**Background**

Small machine shops want to load lathes, mills and presses unattended, but have little floor room and no robot specialist. We are a machine-building works and sell to such shops from a catalogue. We need a floor-mounted six-axis industrial robot arm that stands beside a machine. Its control cabinet exists already and stands apart.

**Goals**

- Carry 6 kg, gripper included, with load moments of 11.8, 9.8 and 5.9 N m about the forearm roll, wrist bend and tool twist axes.
- Reach at least 1,000 mm from the waist axis to the wrist centre.
- Return to a taught point within ±0.1 mm.
- Turn the three main axes at 150°/s or more, and the three wrist axes at 300°/s or more.
- Swing at least ±150° at the waist, ±160° in forearm roll and ±120° in wrist bend.
- Bring at least twelve low-current wires and two 6 mm air lines to the elbow for the customer's gripper.
- Know its position after two weeks without power.

**Constraints**

- 300 arms a year.
- The foot bolts to our pedestal: four M16 on a 270 mm square.
- The tool face follows ISO 9409-1-31.5-4-M5.
- The cabinet supplies 200 V three-phase motors, 24 V brakes and 5 V encoders, through one power cable and one signal cable.
- The arm weighs at most 140 kg, for a small shop crane.
- If control fails, the waist, shoulder and elbow must still be stopped mechanically.
- It works two shifts a day indoors, at 5 to 40 °C, in dust and oil mist. It is not washed down.
- We do not build hardened production tooling that serves a single part. Two fitters assemble each arm with hand tools, a bench press and a hoist.

## Design

**What 6 kg at full stretch asks**

The 9.8 N m bend moment puts the load's centre 9.8 / (6 × 9.81) = 0.166 m beyond the bend axis. With the arm level, and my mass estimates for lower arm, elbow, forearm, wrist and load, the shoulder holds (16 × 0.23 + 12 × 0.50 + 5 × 0.82 + 1.5 × 0.98 + 6 × 1.13) × 9.81 = 216 N m. The elbow holds about 68 N m by the same sum.

The waist carries no weight in its direction of turn, but has to accelerate about 30 kg m², motor included. Repeatability is the hard target: 0.1 mm at 1,125 mm is only 18 arcseconds at the waist.

**Link lengths**

The shoulder stands 160 mm ahead of the waist axis and 430 mm above the floor. The lower arm is 465 mm long. The forearm runs 120 mm above the elbow axis and 485 mm forward, so the wrist centre lies 500 mm from the elbow. Stretched out, that makes 160 + 465 + 500 = 1,125 mm. At the required 1,000 mm, level with the shoulder, the elbow is still 59° short of straight, well away from the stretched pose where the arm cannot move outward.

**One-sided arm, with the motor on the elbow**

A forked lower arm would need a second bearing in line at each end. I put the arm on one side only and let each reducer's own main bearing carry it. The forearm comes back to the waist's centre plane, about 30 mm from the middle of the shoulder bearing, so the overhang stays small.

Driving the elbow from the shoulder by a linkage would keep its motor low. But that motor weighs 2.9 kg, and at 465 mm it costs the shoulder only 13 N m. A linkage adds pivots with play and limits folding, so the motor sits on the elbow axis.

**Main drives**

Ordinary planetary gearboxes lose several arcminutes, far more than 18 arcseconds. The three main axes use bought cycloidal reducers with built-in main bearings. These too can lose up to about 1 arcminute, so the maker's figure has to be asked for.

- Waist and shoulder: a 4 N m motor at 120 to 1 gives 480 N m before losses. The reducer is rated at 412, and I rate the axis at 380 N m against the 216 needed. At 150°/s the motor turns 3,000 rpm. The waist reaches that speed in about 0.2 s at rated torque.
- Elbow: 2.4 N m at 107 to 1 gives 257 N m. The reducer limits it to 170, against 68 needed.

Each motor carries a keyed, case-hardened pinion on the joint's axis. It passes through the reducer to crank gears at the far end. A lip seal on the pinion and O-rings at the joints hold the grease.

**Wrist drives in the fork**

Nested shafts from the elbow would keep the last two motors back, but would fill the forearm that the wiring needs. Two 0.58 kg motors in the fork load the elbow by only 4 N m, so they go there. Each drives a toothed belt under its own side cover.

- Roll, from a motor in the elbow: 0.32 N m × 80 = 25.6 N m, through a belt and a hollow strain wave unit; rated 18 against 11.8.
- Bend: a strain wave set at 80 to 1; rated 15 against 9.8.
- Twist: a mitre gear pair and a set at 50 to 1; rated 10 against 5.9.

Two Ø5 dowels on a 19.5 mm circle key the bend drive to the wrist. At the 29 N m peak, with no help from friction, each sees 76 MPa in shear. Bending also turns the tool by 1 in 50, and the controller cancels it.

**Castings, bar and sheet**

At 300 a year without hard tooling, die casting is out, and welded links would need much jigging and stress relief. The links are cored sand castings, milled at the joints. Base and lower arm are cast iron, and the turret is ductile iron. From the elbow outward the castings are A356 aluminium, because each kilogram there loads two drives. In general, castings get 1° of draft and 2.5 mm of machining stock. Hubs, caps and shafts are turned; plates, brackets and the turret's lid are laser-cut.

The base has Ø18 holes for the M16 anchors and stands on four milled corner pads. The shoulder drive's 1,000 N m peak alone pulls 1,000 / (2 × 0.27) = 1.9 kN on each of two anchors.

**Stops that outlast the software**

The waist stops on a steel post about 3° beyond its ±170° range. At peak torque the lug pushes with 1,000 / 0.176 = 5.7 kN. The post's 28 × 13 mm neck then sees about 205 MPa in combined bending and twist, below the 345 MPa yield of S355 in 40 mm stock. A runaway is meant to fold the post, which is then renewed, and so spare the castings. Rubber buffers stop the shoulder 96 mm and the elbow 92 mm from their axes. Peak torque presses on them with 1,000 / 0.096 = 10.4 kN and 420 / 0.092 = 4.6 kN; the strength of the bar, boss and lugs that take this has still to be worked out.

Roll needs a stop too. Without one a control fault could wring the wrist harness, which carries 200 V and the forearm's earth. A horn cast on top of the barrel meets a lug cast under the forearm's collar, flat on flat, 2.5° beyond the ±160° range. At the 54 N m peak the lug takes 54 / 0.07 = 0.8 kN, and its root sees about 16 MPa. The blow of a runaway is to be tested.

**Getting wires past four joints**

The pinion occupies the waist axis, so no cable can run through it. The harness lies in a rolling loop in a 47 mm wide race round the reducer's pedestal, on plastic glide sheets. It loops again beside the shoulder and arches into the elbow. The wrist's own harness passes through the hollow roll unit and twists over 360 mm of free length.

Sixteen user wires and two 6 mm hoses end at a plate on the elbow's back. Power and signals enter through two 40-pin receptacles at the base. A 4 Ah battery there feeds the encoders: at 1 mA each, 4,000 / 6 = 667 hours, or 27 days.

**Assembly and service**

1. The waist reducer and the loose harness go into the open base. The harness is drawn up through the turret as the hoist lowers it.
2. The lower arm comes with both its reducers screwed on. Shoulder motor, stop bar and elbow follow.
3. The wrist is built and shimmed on the bench and fitted in the forearm, which is then screwed to the roll hub by eight M5.
4. The wrist motors are plugged in outside their windows, slid in, and their belts tensioned.

The main motors come out with their pinions while the reducers go on holding the links, which must be propped first.

**Check against the brief**

- Payload and wrist moments: met on rated torque, 18, 15 and 10 N m against 11.8, 9.8 and 5.9; the main bearings' tilting load is yet to be compared with the maker's rating.
- Reach: met, 1,125 mm.
- Repeatability: to be tested.
- Speed: met by motor speed and ratio; 170, 170 and 200°/s on the main axes, 340, 400 and 600°/s at the wrist, with the motors at 3,400 to 5,333 rpm, each below its top speed.
- Swing: met, ±170° waist, ±160° roll, ±135° bend.
- Services at the elbow: met, sixteen wires and two hoses.
- Position memory: met with a fresh battery, 27 days by calculation.
- Pedestal and tool face: met, Ø18 holes on a 270 mm square and four M5 on a 31.5 mm circle.
- Cabinet supply: voltages and the two cables match. The longest encoder lead loses 0.23 V of its 5 V; the cabinet cable's loss must be added and checked against the encoder's limit.
- Mass: about 120 kg by estimate; to be weighed.
- Mechanical stops: not met where the forearm meets the turret; fitted at the ends of all three main axes and of roll, where the runaway case is to be tested; the strength of the shoulder's and elbow's stops has still to be worked out.
- Two-shift life at 5 to 40 °C and cable flexing: to be tested.
- Sealing against dust and oil mist: not met while the turret and base are open; to be tested once they are closed.
- Tooling: met, with foundry patterns and general machines; not costed.
- Yearly volume, and assembly by two fitters: to be tested on the first batch.

I accept some weak spots, but not the first three. The turret is open above the waist motor, so dust, chips and oil can fall in on the motor and its cables. Sheet covers must close it round the cables, and also close the column's openings in front and under the shoulder motor, which lead to the same room; the covers' shapes have to be worked out, and the waist motor's heat inside has to be tested. Nine tapped holes lead there too, and set screws plug them. The connector box's vent slots, the base's drain holes and the 1 mm gap at the waist also let mist in; they need filters and a seal, which aren't in the model yet. Only the controller bars the mixed shoulder and elbow positions in which the forearm would strike the turret. Buffers on the turret must catch it; their places, and the working room they cost, have to be worked out. The wrist harness runs through the roll belt, so a new belt means drawing the harness out. Wrist body and bend hub are reamed together and must be replaced as a pair. The wrist also needs several hand-picked shims, which takes skilled time.

**Open turret and base, unchecked forearm**

The model that follows doesn't yet have the turret's covers, its buffers for the forearm, or the filters and the waist's seal, and no arm is released without them.

design.py (build123d, millimetres) builds the pieces and their assembly, and ends with product, the parts list, where each made piece names the folder of its shop programs. Its other words: bodies: what moves as one, the first standing still; joins: how the copies of a body hold; joints: a tree, each at 0 in the pose drawn; flexible: thin and springy; couples: gears, screws, belts and cables; order: each copy with the way it comes from, and how far; show: about six seconds of the product at work; stands: false if it is held, hung or bolted down; mounted: what a wall, door or bench holds; yearly: how many are made in a year; spec: the ratings, loads, sizes and flows of such a product; drives: what moves each axis; tools: tool points with their payload; harnesses: wires and cables with their ends, holds and runs, cut to length; tolerances: datums, sizes and fits that matter, by piece. Part 1 of 5:

FILE: design.py
"""Six-axis industrial robot arm, 6 kg. It faces -y; the shoulder motor points to +x."""

import math
from functools import cache
from typing import NamedTuple

from build123d import *


def polar(r, angle, centre=(0, 0)):
    return centre[0] + r * math.cos(math.radians(angle)), centre[1] + r * math.sin(math.radians(angle))


def ring(pcd, count, start=0, centre=(0, 0)):
    return [polar(pcd / 2, start + 360 * k / count, centre) for k in range(count)]


def corners(w, h, centre=(0, 0)):
    return [(centre[0] + a * w / 2, centre[1] + b * h / 2) for a, b in ((-1, -1), (1, -1), (1, 1), (-1, 1))]


# ---- Axes and pose
SHOULDER_Y, SHOULDER_Z = -160, 430
ARM_L, ELBOW_RISE, FOREARM_L, FLANGE_L = 465, 120, 485, 95
ARM_LEAN, FOREARM_LIFT, WRIST_DROP = 75, 2.5, 12  # back from upright, above level, below straight
J1_RANGE, J2_RANGE, J4_RANGE, J5_RANGE, J6_RANGE = 170, (-80, 133), 160, 135, 360
# The controller counts J3 from the level, -130 to +165, and limits it by J2's pose. The hinge counts from square to the lower arm:
J3_RANGE = (-80, 165)  # folded, the fork is 45 from the shoulder; -130 from the level is reached with J2 beyond 50
J2_OVERRUN, J3_OVERRUN = 2, 1  # from each end of the range to its buffer

# ---- Shop allowances and standard parts
STOCK, DRAFT, LEAD, PLAY = 2.5, 1, 0.5, 0.04  # machining stock, draft, lead-in chamfer, clearance of a pilot
EDGE_BREAK = 0.3  # on the cut edges of castings that a hand or a cable meets; left to the programs
TRUE = 0.01  # clearance of the pilots that centre a strain wave set, H6/h5
SNUG, TIGHT, SLIDE = 0.005, 0.01, 0.008  # each bearing has one tight ring, k5 or M6, and one that slides, H6 or g5; the journals are ground
DOWEL_POSITION = 0.02  # the zone for each hole of a pair of dowels
SHIM = 0.3  # nominal; each is picked at assembly from 0.05 to 0.7
PITCH = {3: 0.5, 4: 0.7, 5: 0.8, 6: 1, 8: 1.25, 10: 1.5, 12: 1.75}
CLEAR = {3: 3.4, 4: 4.5, 5: 5.5, 6: 6.6, 8: 9, 10: 11, 12: 13.5}
CAP_HEAD = {3: (5.5, 2.5), 4: (7, 3), 5: (8.5, 4), 6: (10, 5), 8: (13, 6), 10: (16, 8), 12: (18, 10)}  # ISO 4762: head, key
SINK = {3: 6.2, 4: 8, 5: 10, 6: 11, 8: 15, 10: 18}
WASHER = {4: (4.3, 9, 0.8), 5: (5.3, 10, 1), 8: (8.4, 16, 1.6)}  # ISO 7089, under loaded heads on aluminium
PLUG_D, WAY_PLUG_D, PLUG_PITCH, PLUG_L, GREASE_D = 8, 10, 1, 8, 5  # DIN 906 taper plugs; the drilled ways behind them
LUG_T, WASHER_T, CLIP_T, SET_SCREW_L = 1, 0.9, 1.6, 4  # ring terminal, DIN 127 washer, a P-clip's two ends, ISO 4026 M3


class Reducer(NamedTuple):
    """A cycloidal reducer. Depths count from the carrier's face."""
    flange: float
    pilot: float
    case_pcd: float
    case_screw: int
    carrier: float
    carrier_pcd: float
    carrier_screw: int
    gear_teeth: int
    pins: int
    sink: float


class Servo(NamedTuple):
    """An AC servo motor with brake and encoder."""
    frame: float
    body: float
    length: float
    cap: float
    pilot: float
    pcd: float
    screw: int
    flange: float
    shaft: float
    shaft_l: float


BIG, SMALL = Reducer(159, 136, 147, 6, 118, 74, 10, 51, 40, 18), Reducer(122, 102, 112, 5, 84, 62, 8, 38, 48, 17)
CASE_TOP, CASE_FLANGE, CASE_SEAT, CASE_END, GEAR_TOP, GEAR_END, WELL = 6, 22, 42, 54, 55.5, 64, 74
CASE_SCREWS, CARRIER_SCREWS, CARRIER_PILOT, CARRIER_SINK, PINION_WAY = 16, 8, 5, 16, 36
CARRIER_DOWEL = (0, SMALL.carrier_pcd / 2)  # midway between the crank gears, where an anvil reaches the carrier's back
CORD, FACE_GLAND = 2, (44, 1.5)  # O-rings; the recess for the one on a carrier's face squeezes it 25%
SERVO_110, SERVO_80 = Servo(110, 113, 136, 80, 95, 130, 8, 12, 19, 35), Servo(80, 95, 126, 56, 70, 90, 5, 8, 19, 35)
SERVO_40 = Servo(40, 75, 95, 38, 30, 46, 4, 6, 8, 20)
MOTOR_WALL, MOTOR_PILOT, SHAFT_SEAL = 36, 4, (30, 42, 7)  # from carrier to motor
PLUG_THREAD, PLUG_GRIP, PLUG_RISE, PLUG_LEG, PLUG_CUP = 17, 8, 18, 44, 14  # M17 right-angle motor plugs
PLATE_T, PLATE_SCREW = 4, 33  # the small motors' sliding plates
PINION_TEETH, MODULE, BACKLASH = 17, 1, 0.06

# ---- Base and connector box
FOOT, FOOT_T, FOOT_R, ANCHORS, ANCHOR_D, DOWEL_AT = 312, 23, 22, 270, 18, (139, 101)
FOOT_PAD, FOOT_RELIEF, ANCHOR_SEAT = 74, 3, 34
DRUM_R, DRUM_H, DRUM_WALL, FLOOR_T = 141, 151, 10, 14
MARK_BOSS_AT, MARK_BOSS_R = polar(DRUM_R - 9, 10), 15
DUCT_W, DUCT_H, DUCT_END, DUCT_WALL, DUCT_ROOF = 208, 98, 198, 12, 18
WAIST_Z, PEDESTAL_R = 120, 84  # the J1 carrier's face
RACE_R, RACE_FILLET = DRUM_R - DRUM_WALL, 4
FLOOR_HOLES = [polar(118, angle) for angle in (0, 180, 100)]  # the first two hold the casting on the mill; the liner covers the first, the others drain the race
LINER_T, FLOOR_LINER_ARC, WALL_LINER_ARC = 1, (-170, 60), (160, 404, 518)  # glide sheets; from the middle angle on, the wall's passes over duct and rib
WALL_LINER_Z = (FLOOR_T + RACE_FILLET + 1, DUCT_H - DUCT_ROOF + 3, DRUM_H - 2)
DRAIN_TURN, DRAIN_Z = 150, 52  # J1's grease outlet, in the drum's far side
BOX_W, BOX_D, BOX_LOW, BOX_TOP, BOX_R, BOX_T, FRAME_T, PANEL_T = 264, 68, 3, 145, 12, 2, 4, 4

# ---- Turret
SKIRT_Z, SKIRT_TOP, DECK_Z, TURRET_WALL = DRUM_H + 1, 208, 168, 8
CHEEK_FAR, CARRIER_X, BOSS_R, RECESS_R, RECESS_LOW = -30, -2, 87, 79, 331
MOTOR_X = CARRIER_X + MOTOR_WALL
INLET_PAD_X, MARK_PAD_Z = MOTOR_X + 6, SHOULDER_Z + BOSS_R + 3
COLUMN = [(180, -138, -66, 62, 24), (215, -190, -66, 69, 28), (250, -214, -66, 70, 32), (285, -223, -66, 70, 34), (320, -230, -66, 70, 34),
          (355, -236, -68, 64, 26), (392, -244, -71, 51, 12), (SHOULDER_Z, SHOULDER_Y - BOSS_R, SHOULDER_Y + BOSS_R, 45, 4)]  # z, front, back, near side, corner
ARCH_Y, ARCH_W, ARCH_TOP, ARCH_R = -64, 94, 280, 25  # the column's back wall, which ties its two sides together, opens into the tub by an arch
PAD_X, PAD_TOP, PAD_HOLES, PAD_Z, TAIL_X, TAIL_Y, TAIL_LOW, TAIL_TOP = 132, 309, (32, 50), 259, 96, 154, 184, 246
MOTOR_BASE_D, MOTOR_BASE_PCD, MOTOR_BASE_T = 202, 180, 18
MOTOR_BASE_PILOT = 164
LUG_W, LUG_R, LUG_LOW, LUG_ROOT = 22, (166, 184), 136, 186
BADGE, BADGE_TURN, BADGE_Z = (46, 20), -14, 181
EAR, EAR_X, EAR_EYE = [(-205, 495), (-118, 548, 24), (-88, 522, 16), (-88, 455)], (27, 41), (-128, -104, 504, 530, 11)
TURRET_LID_SCREWS = [(86, 144), (-19, 146), (-86, 144)]

# ---- Lower arm: origin on the shoulder axis, y toward the elbow
ARM_HALF, ARM_WALL, ARM_FACE, ARM_PARTING, ELBOW_R = 52, 6, CHEEK_FAR - 1, -66, 67
ARM_WINDOWS, WINDOW_H = [(128, 201), (279, 341)], 44

# ---- Elbow housing: origin on the elbow axis, y to the rear
ELBOW_FRONT, ELBOW_BACK, ELBOW_TOP, ELBOW_LOW, ELBOW_SIDE, ELBOW_WALL = -68, 70, 174, -58, 135, 6
BARREL_R, BARREL_END, SEAM_TURN, SEAM_X, COVER_T = 59, -154, 38, 68, 4
BLISTER_Y, BLISTER_X, COVE_R, ELBOW_PLUGS = 7, 168, 28, [(18, -6), (98, 28)]
ROLL_SEAT, ROLL_MOTOR_Y, ROLL_TEETH = -94, -36, (48, 30)
ROLL_MOTOR_X = 57.86  # centres of a belt of 78 teeth
ROLL_OD, ROLL_BODY, ROLL_PCD, ROLL_FLANGE, ROLL_DEPTH = 95, 74, 84, 8, 25.5  # hollow strain wave unit 20
ROLL_OUT, ROLL_OUT_Z, ROLL_OUT_PCD, ROLL_IN, ROLL_IN_Z, ROLL_IN_PCD, ROLL_SHAFT, ROLL_BORE = 62, 19, 46, 34, -31.5, 27.5, 26, 21
ROLL_SEAL, GUARD_SEAT, GUARD_COLLAR = (90, 110, 12), 19.5, (28, 2.5)
ROLL_PLATE_SCREWS = [(ROLL_MOTOR_X, ELBOW_RISE + s * PLATE_SCREW) for s in (1, -1)]
ELBOW_COVER_SCREWS = [(-121, 50), (-52, 163), (24, 66), (19, -22)]  # along the seam, and up
ELBOW_PAD_Y, INLET_X, INLET_AT = -77, -62, (-43, 153)
OUTLET_AT, OUTLET_SCREWS = (3, 124), (36, 72)  # the small plate on the elbow's back

# ---- Forearm and wrist: origin on the wrist centre, y toward the elbow
COLLAR_D, COLLAR_Y, COLLAR_T, COLLAR_PCD, COLLAR_PILOT, TUBE_D, TUBE_WALL = 114, 319, 10, 97, 70, 78, 6
COLLAR_SCREWS, COLLAR_HOLE, COLLAR_SEAT, COLLAR_DOWEL = ring(COLLAR_PCD, 8, 22.5), 7, COLLAR_Y - 6, (0, COLLAR_PCD / 2)
FORK_END, FORK_HALF, FORK_H, CREASE_Y, CHEEK_R, CHEEK_IN, THROAT = 180, 50, 46, 76, 43, 26.5, 41
LID_X, LID_WALL, LID_SEAT = 69.5, 3.5, FORK_HALF + 7
BEND_MOTOR_Y, TWIST_MOTOR_Y, PLATE_X = 105, 150, 44
CHEEK_BEARING, CHEEK_SEAT, CAP_D, CAP_PCD, CAP_X, CAP_SINK, HUB_PILOT = (50, 65, 7), 28.5, 78, 72, 43, 3.5, 10
CHEEK_SEAL, BEND_SEAL, MITRE_SEAL, BEND_BEARING = (55, 65, 4), (12, 22, 4), (12, 24, 4), (8, 16, 4)
HUB_SEAT, TRACK_AT, SEAL_END = 24, 48, 53  # along J5: the bend hub's face, the seal sleeves' inner ends, the input seals' air sides
CAP_HOLES = ring(CAP_PCD, 8, 22.5)
LID_SCREWS = [CAP_HOLES[2], CAP_HOLES[5], (CREASE_Y, 40), (CREASE_Y, -40)]
WRIST_R, WRIST_HALF, WRIST_FACE, RING_D, RING_END, RING_PCD, NOSE_D, NOSE_END = 40, 25.5, 52, 74, 64, 66, 56, 83
WRIST_PAD, WRIST_PORTS, BEND_PORTS = 39, [(0, -14), (0, -41)], ring(36, 2, 90)  # grease goes in at the first of each, and out at the second
SET_OD, SET_W, SET_PCD, SET_L, SET_PD, SET_BOSS, SET_BORE, SET_OUT_PCD = 60, 5, 54, 12.5, 43.2, 27, 11, 19.5  # short-cup strain wave set 17
SET_BOSS_T, SET_HUB, TWIST_SET_AT, SET_SCREWS = 2, 2.5, 49.5, ring(SET_OUT_PCD, 8, 22.5)
BEND_SET_HUB, BEND_DOWEL, BEND_DOWEL_IN, BEND_DOWELS = (0.5, 1), (5, 16), 7, SET_SCREWS[1::4]  # the hub into and out of the cup; dowels take two of the boss's places
BEND_SCREWS = [at for at in SET_SCREWS if at not in BEND_DOWELS]
CLAMP_RING_T = 1  # thin, so that the screw heads in J6's cup stay clear of the circlip's lugs
MITRE_MODULE, MITRE_TEETH, MITRE_FACE, MITRE_BACK, MITRE_BORE = 1.5, 20, 4, 19, 33
MITRE_BEARING, SLEEVE_END, TRUNNION_PCD, SLEEVE_PCD = (10, 22, 6), 43, 42, 40
TOOL_BEARING, TOOL_BEARING_AT, NOSE_SEAL, NOSE_SPLIT, NOSE_CAP_PCD = (25, 41, 8), 64, (32, 42, 7), 73.8, 50
CLAMP_GAP = 0.1  # left open, so that the nose cap bears on the tool bearing's outer ring
TOOL_D, TOOL_BORE, TOOL_PCD = 40, 20, 31.5  # ISO 9409-1-31.5-4-M5
BELT_PITCH, BELT_W, PULLEY_TEETH, PULLEY_X, PULLEY_HUB, PULLEY_W, PULLEY_FLANGE = 3, 9, 24, 50.5, 1.8, 12.6, 1.2  # HTD 3M
GROOVE_DEPTH, GROOVE_R, GROOVE_FLARE, TIP_R = 1.28, 0.91, 7, 0.3  # ISO 13050 H3M pulley groove

# ---- Stops, with buffers of 90 Shore A nitrile
# J1's post takes the drive's peak torque elastically. A runaway folds its stem at about 14 kN, which spares lug and base; it is then renewed.
POST_W, POST_Y, POST_Z, POST_FOOT, POST_H = 80, (150, 190), DUCT_H + 1, 14, 77
POST_STEM, POST_NOSE, POST_ROOT = (28, 13), (12, 22), 3  # width and depth, width and height, radius
POST_SCREWS, POST_DOWELS = [(-28, 161), (28, 161)], [(-28, 180), (28, 180)]
WAIST_BUFFER, SHOULDER_BUFFER, ELBOW_BUFFER = (22, 22, 5), (40, 34, 15), (36, 26, 12)
ARM_LUG, SHOULDER_LEVER, ELBOW_LEVER, STOP_X = 69, 96, 92, -70  # the lower arm's lugs from its middle; the buffers from their axes; their far edges
BAR_L, BAR_R, BAR_SCREWS, BAR_DOWELS = 170, (102, 132), [(-16, -118), (-52, -119)], [(28, -117), (-34, -117)]
SHOULDER_STOPS = [(90 + J2_RANGE[0] - J2_OVERRUN, -1), (90 + J2_RANGE[1] + J2_OVERRUN, 1)]  # the lower arm's angle from +y, and the flank that meets
ELBOW_STOPS = [(270 + J3_RANGE[0] - J3_OVERRUN, -1), (J3_RANGE[1] + J3_OVERRUN - 90, 1)]
BAR_TURN = (SHOULDER_STOPS[0][0] + SHOULDER_STOPS[1][0]) / 2 - 90
BAR = Pos(0, SHOULDER_Y, SHOULDER_Z) * Rot(BAR_TURN, 0, 0)

# ---- Fittings of the harness
PANEL_Y, PANEL_Z = DUCT_END + BOX_D, (BOX_LOW + BOX_TOP) / 2
BOX_SCREWS, PANEL_SCREWS = corners(193, 52, (0, 50)), [*corners(246, 124, (0, PANEL_Z)), (0, PANEL_Z - 62), (0, PANEL_Z + 62)]
RECEPTACLE_AT, RECEPTACLE_HOLES, RECEPTACLE_CUT = [(94, PANEL_Z), (38, PANEL_Z)], (32, 103), (35, 86)  # heavy-duty size 16 B
USER_AT, AIR_AT, EARTH_AT, BOARD_AT, BATTERY_AT = (-30, 96), [(-19, 48), (-41, 48)], (-22, 24), (-82, 92), (-82, 28)
OUTLET_USER_AT, OUTLET_AIR_AT, BASE_EARTH_AT = (3, 113), [(-7, 141), (13, 141)], (-70, 32)
ARM_EARTH_AT, ELBOW_EARTH_AT, ELBOW_EARTH_X, FORK_EARTH_AT = (250, -8), [(53, 49), (-30, 49)], MOTOR_X + 1, (146, 34.5)
BOARD, BOARD_HOLES, BOARD_T, STANDOFF_L = (56, 44), (48, 36), 1.6, 8
BRACKET_T, BRACKET_FOOT, BRACKET_HOLES, BRACKET_REACH, BRACKET_NECK, TONGUE_W, TONGUE_L = 3, 19.5, 17.6, 14.25, 10, 8, 44
DECK_BRACKET_H, LOOP_BRACKET_H, TUBE_BRACKET_H, TUBE_BRACKET_W = 52, 37, 171, 28.5
TIE_NOTCH, TIE_BARB, TONGUE_TIES, TUBE_TIES = 6, 2, (-14, 14), (154, 164)  # each tie lies in a pair of notches, so wide and deep
TRUNK_D, ARM_TRUNK_D, WRIST_TRUNK_D, SHOULDER_LEAD_D, BATTERY_D = 19, 17, 8, 7, 18  # each clip is up to 1 under its bundle

UP, DOWN = (Align.CENTER, Align.CENTER, Align.MIN), (Align.CENTER, Align.CENTER, Align.MAX)


# ---- Sketches and plain bodies
def outline(*points):
    """A face through corners (u, v) or (u, v, radius)."""
    if sum(a[0] * b[1] - a[1] * b[0] for a, b in zip(points, points[1:] + points[:1])) < 0:
        points = points[::-1]
    face = Face(Wire.make_polygon([p[:2] for p in points]))
    for u, v, radius in (p for p in points if len(p) == 3):
        face = face.fillet_2d(radius, [face.vertices().sort_by_distance((u, v, 0))[0]])
    return face


def oblong(u0, u1, v0, v1, *radius):
    return outline((u0, v0, *radius), (u1, v0, *radius), (u1, v1, *radius), (u0, v1, *radius))


def disc(d, centre=(0, 0)):
    return Pos(*centre) * Face(Wire.make_circle(d / 2))


def stadium(length, width):
    a, r = (length - width) / 2, width / 2
    ends = [Edge.make_three_point_arc((s * a, -s * r), (s * (a + r), 0), (s * a, s * r)) for s in (1, -1)]
    return Face(Wire([ends[0], Edge.make_line((a, r), (-a, r)), ends[1], Edge.make_line((-a, -r), (a, -r))]))


def beside(angle, along, off):
    """The point that lies along a line at that angle, and off to its left."""
    return polar(off, angle + 90, polar(along, angle))


def spot(side, level, at=(0, 0)):
    """The point at that level along an axis; at gives the other two coordinates, in the order x, y, z."""
    return Vector(*at[:"XYZ".index(side[-1])], level, *at["XYZ".index(side[-1]):])


def way(side):
    return spot(side, -1 if side[0] == "-" else 1)


def on(side, level, at=(0, 0), turn=0):
    """A place whose z points to that side."""
    return Plane(spot(side, level, at), x_dir=spot(side, 0, (1, 0)), z_dir=way(side)).location * Rot(0, 0, turn)


def across(axis, level):
    return {"X": Plane.YZ.offset(level), "Y": Plane.XZ.offset(-level), "Z": Plane.XY.offset(level)}[axis]


def prism(axis, start, end, face):
    return Solid.extrude(across(axis, start) * face, spot(axis, end - start))


def drafted(axis, start, parting, end, face):
    """A prism that narrows both ways from the parting."""
    with BuildPart() as body:
        for level in {start, end} - {parting}:
            extrude(across(axis, parting) * face, amount=(level - parting) * (-1 if axis == "Y" else 1), taper=DRAFT)
    return body.part


def spun(*points):
    """A body of revolution about z through corners (r, z) or (r, z, radius)."""
    return Solid.revolve(Plane.XZ * outline(*points), 360, Axis.Z)


# ---- Machined features. Each names the side that the tool comes from, and the level of its face.
class Skim(NamedTuple):
    """A face milled flat between u0, u1, v0 and v1."""
    name: str
    side: str
    level: float
    span: tuple
    stock: float = 2 * STOCK
    corner: float = 0


class Seat(NamedTuple):
    """A round recess; one that fits has a lead-in. cored: the hole that is there already."""
    name: str
    side: str
    level: float
    d: float
    depth: float
    at: tuple = (0, 0)
    fit: bool = False
    cored: float = 0


class Holes(NamedTuple):
    """A pattern of holes: drilled, tapped, reamed or flat-bottomed; sink is a counterbore's diameter and depth."""
    name: str
    side: str
    level: float
    at: list
    d: float
    depth: float
    kind: str = "drill"
    sink: tuple = ()
    pitch: float = 0

    @property
    def drilled(self):
        """Diameter and full depth of the drill."""
        pitch = self.pitch or PITCH.get(self.d, 0)
        return {"tap": (round(self.d - pitch + 0.01, 1), self.depth + 2 * pitch), "ream": (self.d - (0.2 if self.d > 3 else 0.1), self.depth + 1)}.get(self.kind, (self.d, self.depth))


class Slot(NamedTuple):
    """The way of an end mill of diameter d from start to end; its side leaves a flat flank."""
    name: str
    side: str
    level: float
    start: tuple
    end: tuple
    d: float
    depth: float


class BackFaces(NamedTuple):
    """Round faces that look away from the tool, which reaches them through holes of that bore."""
    name: str
    side: str
    level: float
    at: list
    d: float
    depth: float
    bore: float


def machine(cuts, frame=Location()):
    """Takes the features off the part that is being built."""
    for cut in cuts:
        if isinstance(cut, Skim):
            face = oblong(*cut.span, cut.corner) if cut.corner else oblong(*cut.span)
            tools = [prism(cut.side[1], cut.level, cut.level + cut.stock * sum(way(cut.side)), face)]
        elif isinstance(cut, Seat):
            r = cut.d / 2
            mouth = [(r, -LEAD), (r + LEAD, 0)] if cut.fit else [(r, 0)]
            tools = [on(cut.side, cut.level, cut.at) * spun((0, 0), (0, -cut.depth), (r, -cut.depth), *mouth)]
        elif isinstance(cut, Slot):
            run = Vector(cut.end) - Vector(cut.start)
            face = Pos(Vector(cut.start) + run / 2) * Rot(0, 0, math.degrees(math.atan2(run.Y, run.X))) * stadium(run.length + cut.d, cut.d)
            tools = [prism(cut.side[1], cut.level, cut.level - cut.depth * sum(way(cut.side)), face)]
        elif isinstance(cut, BackFaces):
            tools = [on(cut.side, cut.level, at) * prism("Z", 0, -cut.depth, disc(cut.d)) for at in cut.at]
        else:
            r, (core, deep) = cut.d / 2, cut.drilled
            tip = [(0, -deep - (0 if cut.kind == "flat" else 0.3 * core)), (core / 2, -deep)]
            tip += [(core / 2, -cut.depth), (r, -cut.depth)] if core < cut.d else []
            mouth = [(r, -cut.sink[1]), (cut.sink[0] / 2, -cut.sink[1]), (cut.sink[0] / 2, 0)] if cut.sink else [(r, 0)]
            tools = [on(cut.side, cut.level, at) * spun((0, 0), *tip, *mouth) for at in cut.at]
        add([frame * tool for tool in tools], mode=Mode.SUBTRACT)


class Turned(NamedTuple):
    """A lathe piece along z: from start, steps of (diameter, end) outside and inside; grooves, and recesses in the bore, are (diameter, start, width).
    lead: where a seal's track starts, and the depth of its 20 degree lead-in (DIN 3760)."""
    start: float
    outside: list
    inside: list = []
    grooves: list = []
    edge: float = LEAD
    recesses: list = []
    lead: tuple = (None, 0)

    def contour(self, inner=False):
        """(r, z) along the outside or the inside, with a chamfer on each outer corner."""
        steps, sign = (self.inside or [(0, self.outside[-1][1])], -1) if inner else (self.outside, 1)
        points, z = [], self.start
        for k, (d, end) in enumerate(steps):
            falls = [sign * (d - steps[n][0]) / 2 if 0 <= n < len(steps) else d for n in (k - 1, k + 1)]
            a, b = (min(self.edge, max(fall, 0) / 2) * (d > 0) for fall in falls)
            a, ramp = (self.lead[1], self.lead[1] / math.tan(math.radians(20))) if z == self.lead[0] and not inner else (a, a)
            points += [(d / 2 - sign * a, z)] * (a > 0) + [(d / 2, z + ramp), (d / 2, end - b)] + [(d / 2 - sign * b, end)] * (b > 0)
            z = end
        return points


def turn(piece):
    """Revolves the section of a lathe piece, and cuts its grooves."""
    revolve(Plane.XZ * outline(*piece.contour(), *piece.contour(inner=True)[::-1]), Axis.Z)
    for d, z, width in piece.grooves:
        revolve(Plane.XZ * oblong(d / 2, d, z, z + width), Axis.Z, mode=Mode.SUBTRACT)
    for d, z, width in piece.recesses:
        revolve(Plane.XZ * oblong(d / 4, d / 2, z, z + width), Axis.Z, mode=Mode.SUBTRACT)


def half_tooth(teeth, module, r):
    """Half the angle that a 20 degree involute tooth takes up at radius r."""
    base, involute = module * teeth / 2 * math.cos(math.radians(20)), lambda a: math.tan(a) - a
    return math.degrees((math.pi / 2 - BACKLASH / module) / teeth + involute(math.radians(20)) - involute(math.acos(min(base / r, 1))))


def gear_face(teeth):
    """A spur gear with a tooth on +x."""
    root, tip = MODULE * (teeth / 2 - 1.25), MODULE * (teeth / 2 + 1)
    low = max(root, MODULE * teeth / 2 * math.cos(math.radians(20)))
    edges = []
    for k in range(teeth):
        mid = 360 * k / teeth
        rise, fall = ([polar(r, mid + s * half_tooth(teeth, MODULE, r)) for r in (root, low, (low + tip) / 2, tip)] for s in (-1, 1))
        edges += [Edge.make_three_point_arc(*rise[1:]), Edge.make_line(rise[3], fall[3]), Edge.make_three_point_arc(*fall[:0:-1]),
                  Edge.make_line(fall[0], polar(root, mid + 360 / teeth - half_tooth(teeth, MODULE, root)))]
        edges += [Edge.make_line(*rise[:2]), Edge.make_line(fall[1], fall[0])] if low > root else []
    return Face(Wire(edges))


# ---- The castings' outsides, with their machining stock, and the rooms that cores leave in them
@cache
def base_skin():
    with BuildPart() as foot:
        with BuildSketch(Plane.XY.offset(FOOT_RELIEF)):
            RectangleRounded(FOOT, FOOT, FOOT_R)
        extrude(amount=FOOT_T - FOOT_RELIEF, taper=2 * DRAFT)
        fillet(foot.edges().group_by(Axis.Z)[-1], 3)
    with BuildPart() as duct:
        extrude(across("Z", FOOT_RELIEF) * oblong(-DUCT_W / 2, DUCT_W / 2, 0, DUCT_END + 2 * STOCK - 1), amount=DUCT_H - FOOT_RELIEF, taper=DRAFT)
        fillet(duct.edges().filter_by(Axis.Y).group_by(Axis.Z)[-1], 10)
    with BuildPart() as skin:
        with Locations(Location((0, 0, FOOT_RELIEF), (0, 0, 90))):
            Cone(DRUM_R + 2, DRUM_R - 1, DRUM_H + STOCK - FOOT_RELIEF, align=UP)
        add(duct.part)
        fillet([e for e in skin.edges(Select.NEW) if e.center().Z > FOOT_RELIEF + 1], 6)
        add(foot.part)
        fillet([e for e in skin.edges(Select.NEW) if e.center().Z > FOOT_RELIEF + 1], 2.5)
        add(drafted("Z", DUCT_H - 1, DUCT_H - 1, POST_Z + STOCK, oblong(-POST_W / 2 - 2, POST_W / 2 + 2, DRUM_R - 8, POST_Y[1] + 2, 2)))  # the stop post's pad
        with Locations(MARK_BOSS_AT):  # it pairs with the turret's boss
            add(Rot(0, 0, 180) * spun((0, DRUM_H - 44), (MARK_BOSS_R - 9, DRUM_H - 44), (MARK_BOSS_R, DRUM_H - 14, 20), (MARK_BOSS_R, DRUM_H + STOCK), (0, DRUM_H + STOCK)))
        for corner in corners(FOOT, FOOT):  # it stands on four corner pads
            with BuildSketch(Plane.XY.offset(FOOT_RELIEF)):
                with Locations(corner):
                    RectangleRounded(2 * FOOT_PAD, 2 * FOOT_PAD, FOOT_R)
                RectangleRounded(FOOT, FOOT, FOOT_R, mode=Mode.INTERSECT)
            extrude(amount=-FOOT_RELIEF - STOCK, taper=2 * DRAFT)
    return skin.part


@cache
def base_room():
    r, seat, floor = RACE_R, WAIST_Z - CASE_SEAT + STOCK, WAIST_Z - WELL
    with BuildPart() as room:  # the cable loop's race round the reducer's pedestal, and the duct
        add(Rot(0, 0, -90) * spun((0, floor), (BIG.pilot / 2 - 3, floor, 5), (BIG.pilot / 2 - 3, seat), (PEDESTAL_R, seat),
                                  (PEDESTAL_R, FLOOR_T, RACE_FILLET), (r, FLOOR_T, RACE_FILLET), (r, DRUM_H + 20), (0, DRUM_H + 20)))
        add(prism("Y", PEDESTAL_R + 8, DUCT_END + 20, oblong(DUCT_WALL + 2 - DUCT_W / 2, DUCT_W / 2 - DUCT_WALL - 2, FLOOR_T, DUCT_H - DUCT_ROOF, 12)))
        add(prism("Y", DUCT_END - 16, DUCT_END + 30, oblong(-DUCT_W / 2, BASE_EARTH_AT[0] + 9, 0, BASE_EARTH_AT[1] + 9, 8)), mode=Mode.SUBTRACT)  # earth boss
        add(Rot(0, 0, DRAIN_TURN) * prism("X", BIG.pilot / 2 - 1, DRUM_R, oblong(-10, 10, -10, DRAIN_Z + 11, 9)), mode=Mode.SUBTRACT)  # rib for the grease outlet
        add(Rot(0, 0, DRAIN_TURN) * prism("X", 55, PEDESTAL_R - 7, oblong(-4.5, 4.5, DRAIN_Z - 4.5, DRAIN_Z + 4.5, 3)))
        add(spun((0, -20), (PEDESTAL_R - 13, -20), (PEDESTAL_R - 13, floor - 10, 4), (0, floor - 10)))
    return room.part


def carrier_room(unit):
    """The cored recess for a reducer's carrier side, and the way for its pinion."""
    wide, narrow, step = unit.flange / 2 - 1, unit.carrier / 2 - STOCK, 7 - CASE_FLANGE - STOCK
    return spun((0, -45), (wide, -45), (wide, step, 3), (narrow, step), (narrow, -STOCK, 3), (15, -STOCK), (15, MOTOR_WALL + 6), (0, MOTOR_WALL + 6))


def column_section(z, front, back, near, corner, wall=0):
    far, lean = CHEEK_FAR - STOCK + wall, math.tan(math.radians(1.5 * DRAFT))
    front, back, near = front + wall, back - wall, near - wall
    return across("Z", z) * outline((far, back + far * lean, 3), (far, front - far * lean, 3), (0, front), (near, front + near * lean, corner - wall), (near, back - near * lean, 4), (0, back))


def tub_plan(wall=0):
    side = [(66 - wall, -69 + wall), (PAD_X - wall, -41 + 0.7 * wall, 8), (PAD_X - wall, 38 - 0.5 * wall, 8), (TAIL_X - wall, 62 - 0.5 * wall, 8), (TAIL_X - wall, TAIL_Y - wall, 8)]
    return outline((0, -105 + wall), *side, (0, TAIL_Y + 2 - wall), *[(-x, *rest) for x, *rest in side[::-1]])


@cache
def turret_skin():
    shoulder = Axis((0, SHOULDER_Y, SHOULDER_Z), (-1, 0, 0))
    with BuildPart() as column:
        loft([column_section(*row) for row in COLUMN])
        crown = column_section(*COLUMN[-1]) & prism("Y", SHOULDER_Y - 2 * BOSS_R, SHOULDER_Y, oblong(-BOSS_R, BOSS_R, 0, 2 * SHOULDER_Z))
        revolve(crown.faces(), shoulder, 180)
        with BuildPart() as ear:  # lifting ear
            add(prism("X", *EAR_X, outline(*EAR)))
            add(prism("X", 0, 50, oblong(*EAR_EYE)), mode=Mode.SUBTRACT)
            fillet(ear.edges().filter_by(Plane.YZ), 3)
        add(drafted("X", CHEEK_FAR + 2, 0, 17, outline((-172, 510), (-169, MARK_PAD_Z, 2), (-145, MARK_PAD_Z, 2), (-142, 510))))  # zero mark pad
    with BuildPart() as tub:
        extrude(across("Z", TAIL_LOW - 4) * tub_plan(), amount=PAD_TOP - TAIL_LOW + 4)
        add(prism("Y", -120, 170, outline((-150, TAIL_LOW + 2), (0, TAIL_LOW - 2), (150, TAIL_LOW + 2), (150, 400), (-150, 400))), mode=Mode.INTERSECT)
        add(prism("X", -150, 150, outline((16, PAD_TOP + 2), (68, TAIL_TOP), (170, TAIL_TOP), (170, PAD_TOP + 2))), mode=Mode.SUBTRACT)
        for side, level in (("+X", PAD_X - 1), ("-X", 1 - PAD_X)):
            with Locations(*[on(side, level, at) for at in corners(*PAD_HOLES, (0, PAD_Z))]):
                Cone(11, 9, 6, align=UP)
    with BuildPart() as skin:
        add(Rot(0, 0, 90) * spun((0, SKIRT_Z - STOCK), (DRUM_R, SKIRT_Z - STOCK), (DRUM_R, SKIRT_TOP, 5), (60, SKIRT_TOP + 8), (0, SKIRT_TOP + 8)))
        add(tub.part)
        add(column.part)
        on_skirt = [e for e in skin.edges() if SKIRT_TOP - 0.1 < e.bounding_box().min.Z and e.bounding_box().max.Z < SKIRT_TOP + 8]
        fillet([e for e in on_skirt if abs(e.center().X) > 60 and e.center().Y < -50 and math.hypot(e.center().X, e.center().Y) < RACE_R], 5)  # tub and column blend into the skirt
        fillet([e for e in skin.edges().filter_by(GeomType.CIRCLE) if abs(e.center().X - EAR_X[0]) < 0.1 and abs(e.radius - BOSS_R) < 2], 4)  # and the ear into the boss
        add(drafted("X", -21, 0, 21, outline((-LUG_R[1] - 1, 222), (-LUG_R[1] - 1, LUG_ROOT, 3), (-146, LUG_ROOT, 3), (-132, 172), (-132, 222))))
        add(drafted("X", -LUG_W / 2, 0, LUG_W / 2, outline((-LUG_R[1], LUG_ROOT + 4), (3 - LUG_R[1], LUG_LOW, 3), (-LUG_R[0] - 4, LUG_LOW, 3), (-LUG_R[0], LUG_ROOT + 4))))  # stop lug
        with Locations(MARK_BOSS_AT):  # zero mark boss
            add(Rot(0, 0, 180) * spun((0, SKIRT_Z - STOCK), (MARK_BOSS_R, SKIRT_Z - STOCK), (MARK_BOSS_R, 160, 10), (MARK_BOSS_R - 3, 183, 7), (0, 183)))
        add(Rot(0, 0, BADGE_TURN) * (prism("X", DRUM_R - 6, DRUM_R + 6, Pos(0, BADGE_Z) * stadium(*BADGE)) & Rot(0, 0, 90) * prism("Z", 0, PAD_TOP, disc(2 * DRUM_R + 2))))  # the foundry's badge
    return skin.part


@cache
def turret_room():
    with BuildPart() as room:
        add(Rot(0, 0, 90) * spun((0, SKIRT_Z - 20), (MOTOR_BASE_PILOT / 2 - STOCK, SKIRT_Z - 20), (MOTOR_BASE_PILOT / 2 - STOCK, DECK_Z), (DRUM_R - DRUM_WALL, DECK_Z, 4), (DRUM_R - DRUM_WALL, SKIRT_TOP - TURRET_WALL, 4), (0, SKIRT_TOP)))
        extrude(across("Z", TAIL_LOW + 10) * tub_plan(TURRET_WALL), amount=PAD_TOP - TAIL_LOW + 5)
        add(prism("Z", TAIL_LOW + 10, ARCH_TOP, oblong(26, ARCH_W / 2, -80, ARCH_Y, 3)))
        arch = oblong(-ARCH_W / 2, ARCH_W / 2, TAIL_LOW, ARCH_TOP, ARCH_R)
        add(prism("Y", SHOULDER_Y, ARCH_Y, (oblong(-PAD_X, PAD_X, ARCH_TOP - ARCH_R, RECESS_LOW) - arch).face()), mode=Mode.SUBTRACT)  # the wall above the arch
        corner = (tub_plan(TURRET_WALL) & oblong(-PAD_X, CHEEK_FAR - STOCK, SHOULDER_Y, 0)).face()
        add(prism("Z", TAIL_LOW + 10, PAD_TOP + 15, corner.fillet_2d(4, corner.vertices().sort_by(Axis.Y)[:1])))  # keeps the walls even where tub and column meet
        for x, y in TURRET_LID_SCREWS:
            add(prism("Z", TAIL_TOP - 16, PAD_TOP + 20, oblong(x - 9, x + 9, y - 8, y + 20, 7)), mode=Mode.SUBTRACT)
        loft([column_section(z, front + inset, *rest, TURRET_WALL) for z, inset, (_, front, *rest) in zip((190, 215, 250, 285, 341), (0, 4, 1, 0, -3), COLUMN)])
        add(BAR * prism("X", CHEEK_FAR - 5, CHEEK_FAR + 29, oblong(-68, 46, -BAR_R[1], -60, 14)), mode=Mode.SUBTRACT)  # boss for the stop bar
        add(prism("Y", -270, -200, oblong(-16, 33, 272, 359, 6)))  # front window
        add(on("+X", CARRIER_X, (SHOULDER_Y, SHOULDER_Z)) * carrier_room(BIG))
        add(prism("X", MOTOR_X + STOCK, 90, disc(2 * RECESS_R, (SHOULDER_Y, SHOULDER_Z))))  # the motor's recess
        add(prism("X", MOTOR_X + STOCK, 90, outline((-232, 400), (-194, RECESS_LOW, 45), (-50, RECESS_LOW), (-50, 440), (-160, 440))))
        add(prism("X", MOTOR_X, INLET_PAD_X, oblong(SHOULDER_Y - 12, SHOULDER_Y + 12, SHOULDER_Z + 56, SHOULDER_Z + 71, 3)), mode=Mode.SUBTRACT)  # pad for the grease inlet
        add(prism("Z", SKIRT_Z - 20, DECK_Z + 10, outline(*[(*polar(101, a), 4) for a in (58, 92, 112, 130)], *[(*polar(130, a), 4) for a in (130, 112, 94, 77, 60)])))  # cable way
    return room.part


def arm_side(wall=0):
    """The lower arm seen from its front: it is cranked away from the turret and the elbow."""
    near = [(-100, ARM_FACE + STOCK), (80, ARM_FACE + STOCK, 40), (122, -46, 60), (362, -46, 60), (405, ARM_FACE + STOCK, 40), (550, ARM_FACE + STOCK)]
    far = [(550, -85), (410, -85, 200), (350, -92, 200), (150, -92, 200), (60, -83, 200), (-100, -83)]
    return outline(*[(x - wall, y, *r) for y, x, *r in near], *[(x + wall, y, *r) for y, x, *r in far])


@cache
def arm_skin():
    with BuildSketch() as plan:
        Circle(BOSS_R)
        with Locations((ARM_L, 0)):
            Circle(ELBOW_R)
        Rectangle(ARM_L, 2 * ARM_HALF, align=(Align.MIN, Align.CENTER))
        fillet([v for v in plan.vertices() if 0 < v.X < BOSS_R], 700)
        fillet([v for v in plan.vertices() if ARM_L - ELBOW_R < v.X < ARM_L], 150)
    with BuildPart() as skin:
        add(drafted("X", -100, ARM_PARTING, -20, plan.face()))
        add(prism("Z", -100, 100, arm_side()), mode=Mode.INTERSECT)
        rims = [e for e in skin.edges() if e.bounding_box().size.Y > 2]
        fillet([e for e in rims if e.bounding_box().max.X < ARM_PARTING - 5], 10)
        fillet([e for e in skin.edges() if e.bounding_box().size.Y > 2 and e.bounding_box().min.X > ARM_PARTING + 5], 3)
        add(drafted("X", -88, ARM_PARTING, -49, outline((296, 45), (299, ARM_HALF + 5, 2), (352, ARM_HALF + 5, 2), (356, 45))))  # pad for fittings
        for s in (1, -1):  # lugs that meet the shoulder's buffers, and lugs for the dogs of an optional limit switch
            add(drafted("X", -77, ARM_PARTING, ARM_FACE - 5, outline((64, 50 * s), (64, ARM_LUG * s), (122, ARM_LUG * s, 3), (130, 50 * s, 3))))
            extrude(across("X", -50) * outline((372, 50 * s, 5), (380, 22 * s, 8), (412, 14 * s), (425, 50 * s)), amount=50 + ARM_FACE - 1, taper=3 * DRAFT)
        with Locations(Location((-38, *polar(BOSS_R - 2, ARM_LEAN - 3)), (ARM_LEAN - 93, 0, 0))):  # zero mark pad
            Box(10, 18, 10)
    return skin.part


@cache
def arm_room():
    with BuildPart() as room:
        add(prism("Z", ARM_WALL - ARM_HALF, ARM_HALF - ARM_WALL, arm_side(ARM_WALL)))
        add(prism("Y", BOSS_R + 8, ARM_L - ELBOW_R - 26, oblong(-100, 0, -60, 60)), mode=Mode.INTERSECT)
        fillet([e for e in room.edges() if e.bounding_box().size.Y > 2], 6)
        for start, end in ARM_WINDOWS:
            add(prism("X", -60, -15, oblong(start, end, -WINDOW_H / 2, WINDOW_H / 2, 13)))
        for y, unit in ((0, BIG), (ARM_L, SMALL)):  # the reducers' wells
            r, seat = unit.pilot / 2 - 2, STOCK - CASE_SEAT
            add(on("+X", CARRIER_X, (y, 0)) * spun((0, -WELL), (r, -WELL, 4), (r, seat), (unit.flange / 2 - 1, seat, 3), (unit.flange / 2 - 1, -13), (0, -13)))
    return room.part


def elbow_body(wall=0):
    """Housing and cover as one block, without barrel and blister."""
    with BuildPart() as body:
        add(drafted("X", CHEEK_FAR + 2 + wall, 0, ELBOW_SIDE + 5, outline(
            (ELBOW_FRONT + wall, ELBOW_TOP - wall, 10 - wall), (ELBOW_FRONT + wall, ELBOW_LOW + wall, 60 - wall),
            (ELBOW_BACK - wall, ELBOW_LOW + wall, 56 - wall), (ELBOW_BACK - wall, ELBOW_TOP - wall, 10 - wall))))
        add(prism("Y", -100, 100, outline((-50, -100), (ELBOW_SIDE - wall, -100), (ELBOW_SIDE - wall, 125 - 0.4 * wall, 10 - wall), (55 - wall, 200 - 0.4 * wall), (-50, 200))), mode=Mode.INTERSECT)
        fillet([e for e in body.edges() if e.bounding_box().min.X > 50 and not (e.length > 100 and 110 < e.center().Z < 140)], 3)
    return body.part


def cove(wall=0):
    """The barrel flares into the housing's front, ahead of the roll motor's pulley."""
    r, y = BARREL_R - wall - 0.2, ELBOW_FRONT + wall + 0.2
    with BuildPart() as flare:
        add(on("+Y", 0, (0, ELBOW_RISE), 180) * spun((0, y - COVE_R - wall - 2), (r, y - COVE_R - wall - 2), (r, y - 1, COVE_R + wall), (100, y + 3), (100, y + 12), (0, y + 12)))
        add(prism("Y", BARREL_END, 0, outline((0, 56.5 + wall), (110, 56.5 + wall), (110, 140 - wall), (76, ELBOW_TOP - 3 - wall), (0, ELBOW_TOP - 2 - wall))), mode=Mode.INTERSECT)
    return flare.part


def stop_face(wall=0):
    """What the lower arm sweeps on the far side of the barrel, with the elbow fully open and its buffer squeezed."""
    with BuildPart() as swept:
        extrude(across("X", CHEEK_FAR + 2 + wall) * oblong(0, 300, -150, ARM_HALF + 1.5 + wall), amount=-72, taper=-DRAFT)
    return Rot(ELBOW_STOPS[1][0] + 3, 0, 0) * swept.part


def buffer_seats(stops, lever, flank, buffer, past=0):
    """The inner and the outer end of the face under each buffer."""
    return [[beside(angle, lever + s * (buffer[0] / 2 + past), side * (flank + buffer[2])) for s in (-1, 1)] for angle, side in stops]


def buffer_backing():
    """A pad inside the barrel, which leaves a full wall behind and round the upper buffer's milled seat."""
    length, width, thickness = ELBOW_BUFFER
    face = oblong(0, ELBOW_LEVER + length, 0, ARM_HALF + thickness + ELBOW_WALL, 4)
    return Rot(ELBOW_STOPS[1][0], 0, 0) * prism("X", STOP_X, STOP_X + width + 1 + ELBOW_WALL, face)


def beyond_seam(gap=0):
    return Rot(0, 0, SEAM_TURN) * prism("X", SEAM_X + gap, 300, oblong(-200, 200, -100, 200))


@cache
def elbow_skin():
    axis = (0, ELBOW_RISE)
    with BuildPart() as skin:
        add(elbow_body())
        add(on("+Y", 0, axis, 90) * spun((0, BARREL_END - STOCK), (BARREL_R, BARREL_END - STOCK), (BARREL_R, 14, 10), (BARREL_R - 12, 36), (0, 36)))
        add(cove())
        add(on("-X", -20, INLET_AT) * spun((0, 0), (19, 0), (17, -20 - INLET_X + STOCK), (0, -20 - INLET_X + STOCK)))  # cable inlet
        add(stop_face(), mode=Mode.SUBTRACT)
        add(on("+X", 0, turn=90) * spun((0, CHEEK_FAR - STOCK), (ELBOW_R - 0.6, CHEEK_FAR - STOCK), (ELBOW_R, 0), (ELBOW_R - 1, 20, 8), (ELBOW_R - 14, 36), (0, 36)))
        add(drafted("X", -26, 0, 36, outline((BARREL_END + 10, 90), (BARREL_END + 14, 58, 5), (-88, 56), (-80, 48), (-50, 48), (-50, 90))))  # web under the barrel
        horn = outline((BARREL_END - 26, 182, 2), (BARREL_END - 26, 200, 3), (BARREL_END + 14, 200, 10), (BARREL_END + 54, 175), (BARREL_END + 4, 175), (BARREL_END + 4, 182, 3))
        flanks = outline((6.6, 170), (17.3, 202), (-17.3, 202), (-6.6, 170))  # the forearm's lug meets them flat, 2.5 degrees beyond J4's range
        add(drafted("X", -20, 0, 20, horn) & prism("Y", BARREL_END - 30, -90, flanks))
        (a, b), (c, d) = buffer_seats(ELBOW_STOPS, ELBOW_LEVER, ARM_HALF - STOCK, ELBOW_BUFFER, 4)
        add(drafted("X", STOP_X - 1, 0, 0, outline((*b, 3), (*a, 6), (*c, 6), (*d, 3), (-54, 128, 8), (-122, 70, 8))))  # boss for the elbow's buffers
        add(drafted("X", 0, 0, 121, outline((-55, 54), (ELBOW_PAD_Y - STOCK - 1.5, 52, 2), (ELBOW_PAD_Y - STOCK - 1.5, 2, 12), (-50, -30))))  # pad for the user's equipment
        add(on("-Y", 10 - ELBOW_R, ELBOW_PLUGS[0]) * spun((0, 0), (14, 0), (10, 10 - ELBOW_R - ELBOW_PAD_Y + STOCK), (0, 10 - ELBOW_R - ELBOW_PAD_Y + STOCK)))
        add(drafted("X", 0, 0, ELBOW_PLUGS[0][0], outline((10 - ELBOW_R, 8), (ELBOW_PAD_Y - STOCK - 0.5, 8), (ELBOW_PAD_Y - STOCK - 0.5, -16.5), (10 - ELBOW_R, -20.5))))  # the grease boss runs on to the parting
        add(drafted("X", -24, 0, 40, outline((60, 76), (ELBOW_BACK + STOCK, 80, 2), (ELBOW_BACK + STOCK, 167, 2), (60, 170))))
        add(beyond_seam(STOCK), mode=Mode.SUBTRACT)
    return skin.part


@cache
def elbow_room():
    axis, r = (0, ELBOW_RISE), BARREL_R - ELBOW_WALL
    with BuildPart() as barrel:
        add(on("+Y", 0, axis, 90) * spun((0, BARREL_END - 20), (r, BARREL_END - 20), (r, ROLL_SEAT - STOCK), (ROLL_BODY / 2 - STOCK, ROLL_SEAT - STOCK),
                                         (ROLL_BODY / 2 - STOCK, ROLL_SEAT + 10), (r, ROLL_SEAT + 10, 4), (r, 10, 6), (r - 12, 32), (0, 32)))
        add([stop_face(ELBOW_WALL), buffer_backing()], mode=Mode.SUBTRACT)
    with BuildPart() as room:
        add(elbow_body(ELBOW_WALL))
        add(barrel.part)
        add(cove(ELBOW_WALL) & prism("Y", ROLL_SEAT + 14, 0, disc(400)))
        add(prism("X", -50, MOTOR_X + STOCK, oblong(-75, 80, -80, 58)), mode=Mode.SUBTRACT)  # the wall between reducer and motor
        add(prism("X", -50, -8, disc(2 * ELBOW_R + 2)), mode=Mode.SUBTRACT)
        add(on("+X", CARRIER_X) * carrier_room(SMALL))
        add(prism("Y", 55, 85, oblong(OUTLET_AT[0] - 20, OUTLET_AT[0] + 20, OUTLET_AT[1] - 28, OUTLET_AT[1] + 28, 5)))
        for at in ROLL_PLATE_SCREWS:
            add(prism("Y", ROLL_SEAT + 10, ROLL_MOTOR_Y - PLATE_T + STOCK, disc(14, at)), mode=Mode.SUBTRACT)
        for at in ELBOW_COVER_SCREWS:
            add(Rot(0, 0, SEAM_TURN) * prism("X", SEAM_X - 14, SEAM_X + STOCK + 1, disc(14, at)), mode=Mode.SUBTRACT)
    return room.part


def fork_side(inset=0, taper=0):
    """The outline of the fork and of its covers."""
    r, end = CHEEK_R - inset - taper, FORK_END - inset
    half = [(-r, r - 0.2 - (FORK_H - CHEEK_R + taper) * r / 90, r - 0.6), (CREASE_Y, FORK_H - inset, 100), (end, FORK_H - 1 - inset, 11 - inset)]
    return outline(*half, *[(y, -z, radius) for y, z, radius in half[::-1]])


@cache
def forearm_skin():
    with BuildPart() as skin:
        add(prism("X", -FORK_HALF - STOCK, FORK_HALF + STOCK, fork_side()))
        add(on("+Y", 0) * spun((0, FORK_END - 5), (TUBE_D / 2, FORK_END - 5), (TUBE_D / 2, COLLAR_Y - COLLAR_T - 0.5, 4), (COLLAR_D / 2, COLLAR_Y - COLLAR_T, 1.5),
                               (COLLAR_D / 2, COLLAR_Y + STOCK), (0, COLLAR_Y + STOCK)))
        fillet(skin.edges(Select.NEW), 2)
        add(drafted("Z", -79, -36, -36, oblong(-9, 9, COLLAR_Y - 16, COLLAR_Y - 2, 2)))  # J4's stop lug, between two collar screws
    return skin.part

@cache
def forearm_room():
    wall = [(74, 12, 20), (90, 54)]  # clears the nose at both ends of its swing
    with BuildPart() as gap:
        add(prism("X", -THROAT, THROAT, outline((-60, 54), (-60, -54), *[(y, -z, *r) for y, z, *r in wall[::-1]], *wall)))
        for side in ("+X", "-X"):
            add(on(side, 0) * spun((0, CHEEK_IN - STOCK), (CHEEK_R - 1, CHEEK_IN - STOCK, 1.5), (CHEEK_R - 1, THROAT + 1), (0, THROAT + 1)), mode=Mode.SUBTRACT)
    with BuildPart() as room:
        add(prism("X", 8 - PLATE_X, PLATE_X - 8, outline((80, -12, 15), (91, -40, 5), (FORK_END - 6, -40, 6), (FORK_END - 6, 40, 6), (91, 40, 5), (80, 12, 15))))
        fillet(room.edges().filter_by(Plane.YZ), 3)
        add(prism("X", -70, 70, outline((83, -21, 2), (90, -26.5, 2), (173, -26.5, 3), (173, 26.5, 3), (90, 26.5, 2), (83, 21, 2))))  # windows for the motors
        add(prism("Y", FORK_END - 12, COLLAR_Y + 20, disc(TUBE_D - 2 * TUBE_WALL)))
        add(prism("X", -70, 70, disc(CHEEK_BEARING[1] - 9)))
        add(gap.part)
    return room.part


def lid_body(wall=0):
    """A side cover: its face tapers from the crease toward the wrist."""
    with BuildPart() as body:
        loft([across("X", FORK_HALF + 1) * fork_side(wall + 0.1), across("X", LID_X - wall) * fork_side(wall + 2, 7)], ruled=True)
        fillet(body.edges().group_by(Axis.X)[-1], 5.5 - wall)
        extrude(body.faces().sort_by(Axis.X)[0], amount=STOCK + 1 + wall, taper=-2 * DRAFT)
    return body.part


def lid_notches(start, width, taper):
    """Round-ended prisms from each cover screw out to the edge."""
    slots = [Pos(*at) * Rot(0, 0, angle) * oblong(-width / 2, 20, -width / 2, width / 2, width / 2 - 0.1) for at, angle in zip(LID_SCREWS, (112.5, -112.5, 90, -90))]
    with BuildPart() as notches:
        for slot in slots:
            extrude(across("X", start) * slot, amount=LID_X + 1 - start, taper=-taper)
    return notches.part


@cache
def lid_skin():
    with BuildPart() as skin:
        add(lid_body())
        add(lid_notches(LID_SEAT + 1, 8.4, 2 * DRAFT), mode=Mode.SUBTRACT)
    return skin.part


@cache
def lid_room():
    with BuildPart() as room:
        add(lid_body(LID_WALL))
        add(lid_notches(FORK_HALF - 10, 14, 2 * DRAFT), mode=Mode.SUBTRACT)
    return room.part


@cache
def wrist_skin():
    with BuildPart() as skin:
        add(on("-Y", 0) * spun((0, 0), (RING_D / 2 - 6, 0), (RING_D / 2 - 4, 30, 20), (RING_D / 2, 42, 10), (RING_D / 2, WRIST_FACE + STOCK), (0, WRIST_FACE + STOCK)))
        add(on("+X", 0) * spun((0, -WRIST_HALF - STOCK), (WRIST_R - 0.6, -WRIST_HALF - STOCK), (WRIST_R, 0), (WRIST_R - 0.6, WRIST_HALF + STOCK), (0, WRIST_HALF + STOCK)))
        add(drafted("X", -12, 0, 12, oblong(2 - WRIST_FACE, 0, -WRIST_PAD, WRIST_PAD, 2)))  # flat ribs above and below
    return skin.part


@cache
def wrist_room():
    with BuildPart() as room:  # the mitre gears' chamber
        add(on("+X", 0) * spun((0, -13), (27, -13, 8), (27, 15, 8), (MITRE_BORE / 2 - STOCK, 15), (MITRE_BORE / 2 - STOCK, WRIST_R), (0, WRIST_R)))
        add(on("-Y", 0) * spun((0, 0), (13, 0), (13, SLEEVE_END), (21, SLEEVE_END, 3), (21, RING_END), (0, RING_END)))
    return room.part


def blister(wall=0):
    """The raised octagon over the elbow motor's encoder."""
    octagon = lambda flats, r: outline(*[(*p, r) for p in ring(flats / math.cos(math.pi / 8), 8, 22.5, (BLISTER_Y, 0))])
    with BuildPart() as body:
        loft([across("X", ELBOW_SIDE - 4 - wall) * octagon(104 - 2 * wall, 26 - wall), across("X", BLISTER_X - wall) * octagon(82 - 2 * wall, 20 - wall)], ruled=True)
        fillet(body.edges().group_by(Axis.X)[-1], 2)
    return body.part


@cache
def cover_skin():
    with BuildPart() as skin:
        add([elbow_body(), blister()])
        add(beyond_seam(-STOCK), mode=Mode.INTERSECT)
    return skin.part


@cache
def cover_room():
    with BuildPart() as room:
        add([elbow_body(COVER_T), blister(COVER_T)])
        for at in ELBOW_COVER_SCREWS:
            add(Rot(0, 0, SEAM_TURN) * prism("X", SEAM_X - STOCK - 1, SEAM_X + 30, disc(14, at)), mode=Mode.SUBTRACT)
    return room.part


# ---- Where clips and brackets stand
def point(place, *at):
    return tuple((place * Pos(*at)).position)


def toward(place, *to):
    return tuple((place * Pos(*to)).position - place.position)


def flat(side, places):
    """The two coordinates of each place, seen from that side."""
    return [tuple(v for v, axis in zip(p.position, "XYZ") if axis != side[-1]) for p in places]


def bracket_feet(*places):
    return [p * Pos(s * BRACKET_HOLES / 2, BRACKET_REACH, BRACKET_T) for p in places for s in (-1, 1)]


FLOOR_CLIP = on("+Z", FLOOR_T, polar(97, 66), 246)
DECK_BRACKETS = [on("+Z", DECK_Z, (s * 114, 6), s * 90) for s in (-1, 1)]
HANGER, DECK_CLIP = on("-Z", DECK_Z + BRACKET_T, polar(106, 75), 15), on("+Z", DECK_Z, polar(104, 47), 47)
LOOP_BRACKET = on("-X", STOP_X, (-92, 348))
ARM_CLIPS = [on("-X", -92, (190, 12), 90), on("-X", -92, (290, 14), 60)]
ELBOW_CLIP = on("+X", CHEEK_FAR + 2 + ELBOW_WALL, (38, 90), -120)  # a key reaches its screw under the roll motor


# ---- What is machined on the castings
def other(side):
    return ("-" if side[0] == "+" else "+") + side[1]


def drive_holes(side, face, at, unit, motor):
    """In the wall between a reducer's carrier, whose face lies at that level, and its motor, on that side."""
    top = face + MOTOR_WALL
    return [Holes("carrier screws", side, top, ring(unit.carrier_pcd, CARRIER_SCREWS, 22.5, at), CLEAR[unit.carrier_screw], MOTOR_WALL + 1, sink=(unit.sink, CARRIER_SINK)),
            Holes("motor screws", side, top, ring(motor.pcd, 4, 45, at), motor.screw, 2 * motor.screw, "tap")]


def port(name, side, level, *places, depth=PLUG_L + 3):
    return Holes(name, side, level, list(places), PLUG_D, depth, "tap", pitch=PLUG_PITCH)


def zero_hole(side, level, at):
    """One of two holes on either side of a joint. Gauge pins in them stand in one plane when the axis is at zero."""
    return Holes("zero pin hole", side, level, [at], 3, 4.5, "ream")


# Grease goes in between the pinion's seal and the carrier's O-ring, through the reducer, and out of the well behind it.
GREASE_R = SERVO_110.frame / 2 + 7
SHOULDER_INLET, SLANT = (SHOULDER_Y, SHOULDER_Z + GREASE_R), Pos(0, 0, 2.5) * Rot(20, 0, 0)
SLANT_WAY = [Holes("grease way", "-Y", 16, [(0, 0)], GREASE_D, 49)]  # J1's, drilled outward from the pinion's way to the inlet
SHOULDER_WAY = (8, SHOULDER_Y)  # drilled square down from the zero mark pad, past the inlet, and closed by a sunk plug under the paint
ELBOW_WAY = ([Holes("grease way", "-Y", 7, [(0, 0)], GREASE_D, 49.5)],  # midway between two carrier screws, and under their counterbores
             Pos(spot("Y", ELBOW_PAD_Y + 4.5, ELBOW_PLUGS[0])) * Rot(8, 0, 6))
WAIST_DRAIN = ([port("grease outlet", "+X", DRUM_R + 1.5, (0, DRAIN_Z)), Holes("grease way", "+X", DRUM_R + 1.5, [(0, DRAIN_Z)], 7, 67)], Rot(0, 0, DRAIN_TURN))


def drive_seats(at, unit, motor):
    far, step = CHEEK_FAR - STOCK, CARRIER_X - CASE_FLANGE + 7
    return [Seat("room for the case flange", "-X", far, unit.flange + 3, step - far, at, cored=unit.carrier - 5),
            Seat("room for the case", "-X", step, unit.pilot + 4, CARRIER_X - CARRIER_PILOT - step, at, cored=unit.carrier - 5),
            Seat("carrier seat", "-X", CARRIER_X - CARRIER_PILOT, unit.carrier, CARRIER_PILOT, at, True, 30),
            Skim("motor face", "+X", MOTOR_X, tuple(v + s * (motor.frame + 1) / 2 for v in at for s in (-1, 1)), STOCK + 0.5, 10),
            Seat("motor pilot", "+X", MOTOR_X, motor.pilot, MOTOR_PILOT + 1, at, True, 30),
            Seat("seal seat", "+X", MOTOR_X - MOTOR_PILOT - 1, SHAFT_SEAL[1], SHAFT_SEAL[2] + 1, at, True, 30),
            Seat("way for the pinion", "-X", CARRIER_X, PINION_WAY, 24, at, cored=30),
            Seat("O-ring recess", "-X", CARRIER_X, *FACE_GLAND, at, cored=PINION_WAY),
            *drive_holes("+X", CARRIER_X, at, unit, motor)]


def case_seats(side, face, at, unit):
    seat = face - CASE_SEAT
    return [Seat("case pilot", side, seat, unit.pilot, CASE_END - CASE_SEAT + 1, at, True, unit.pilot - 6),
            Holes("case screws", side, seat, ring(unit.case_pcd, CASE_SCREWS, 11.25, at), unit.case_screw, 12, "tap")]


VENT_AT, SIDE_PORT = (0, 30), (-169, 251)
DOWELS = corners(2 * DOWEL_AT[0], 2 * DOWEL_AT[1])
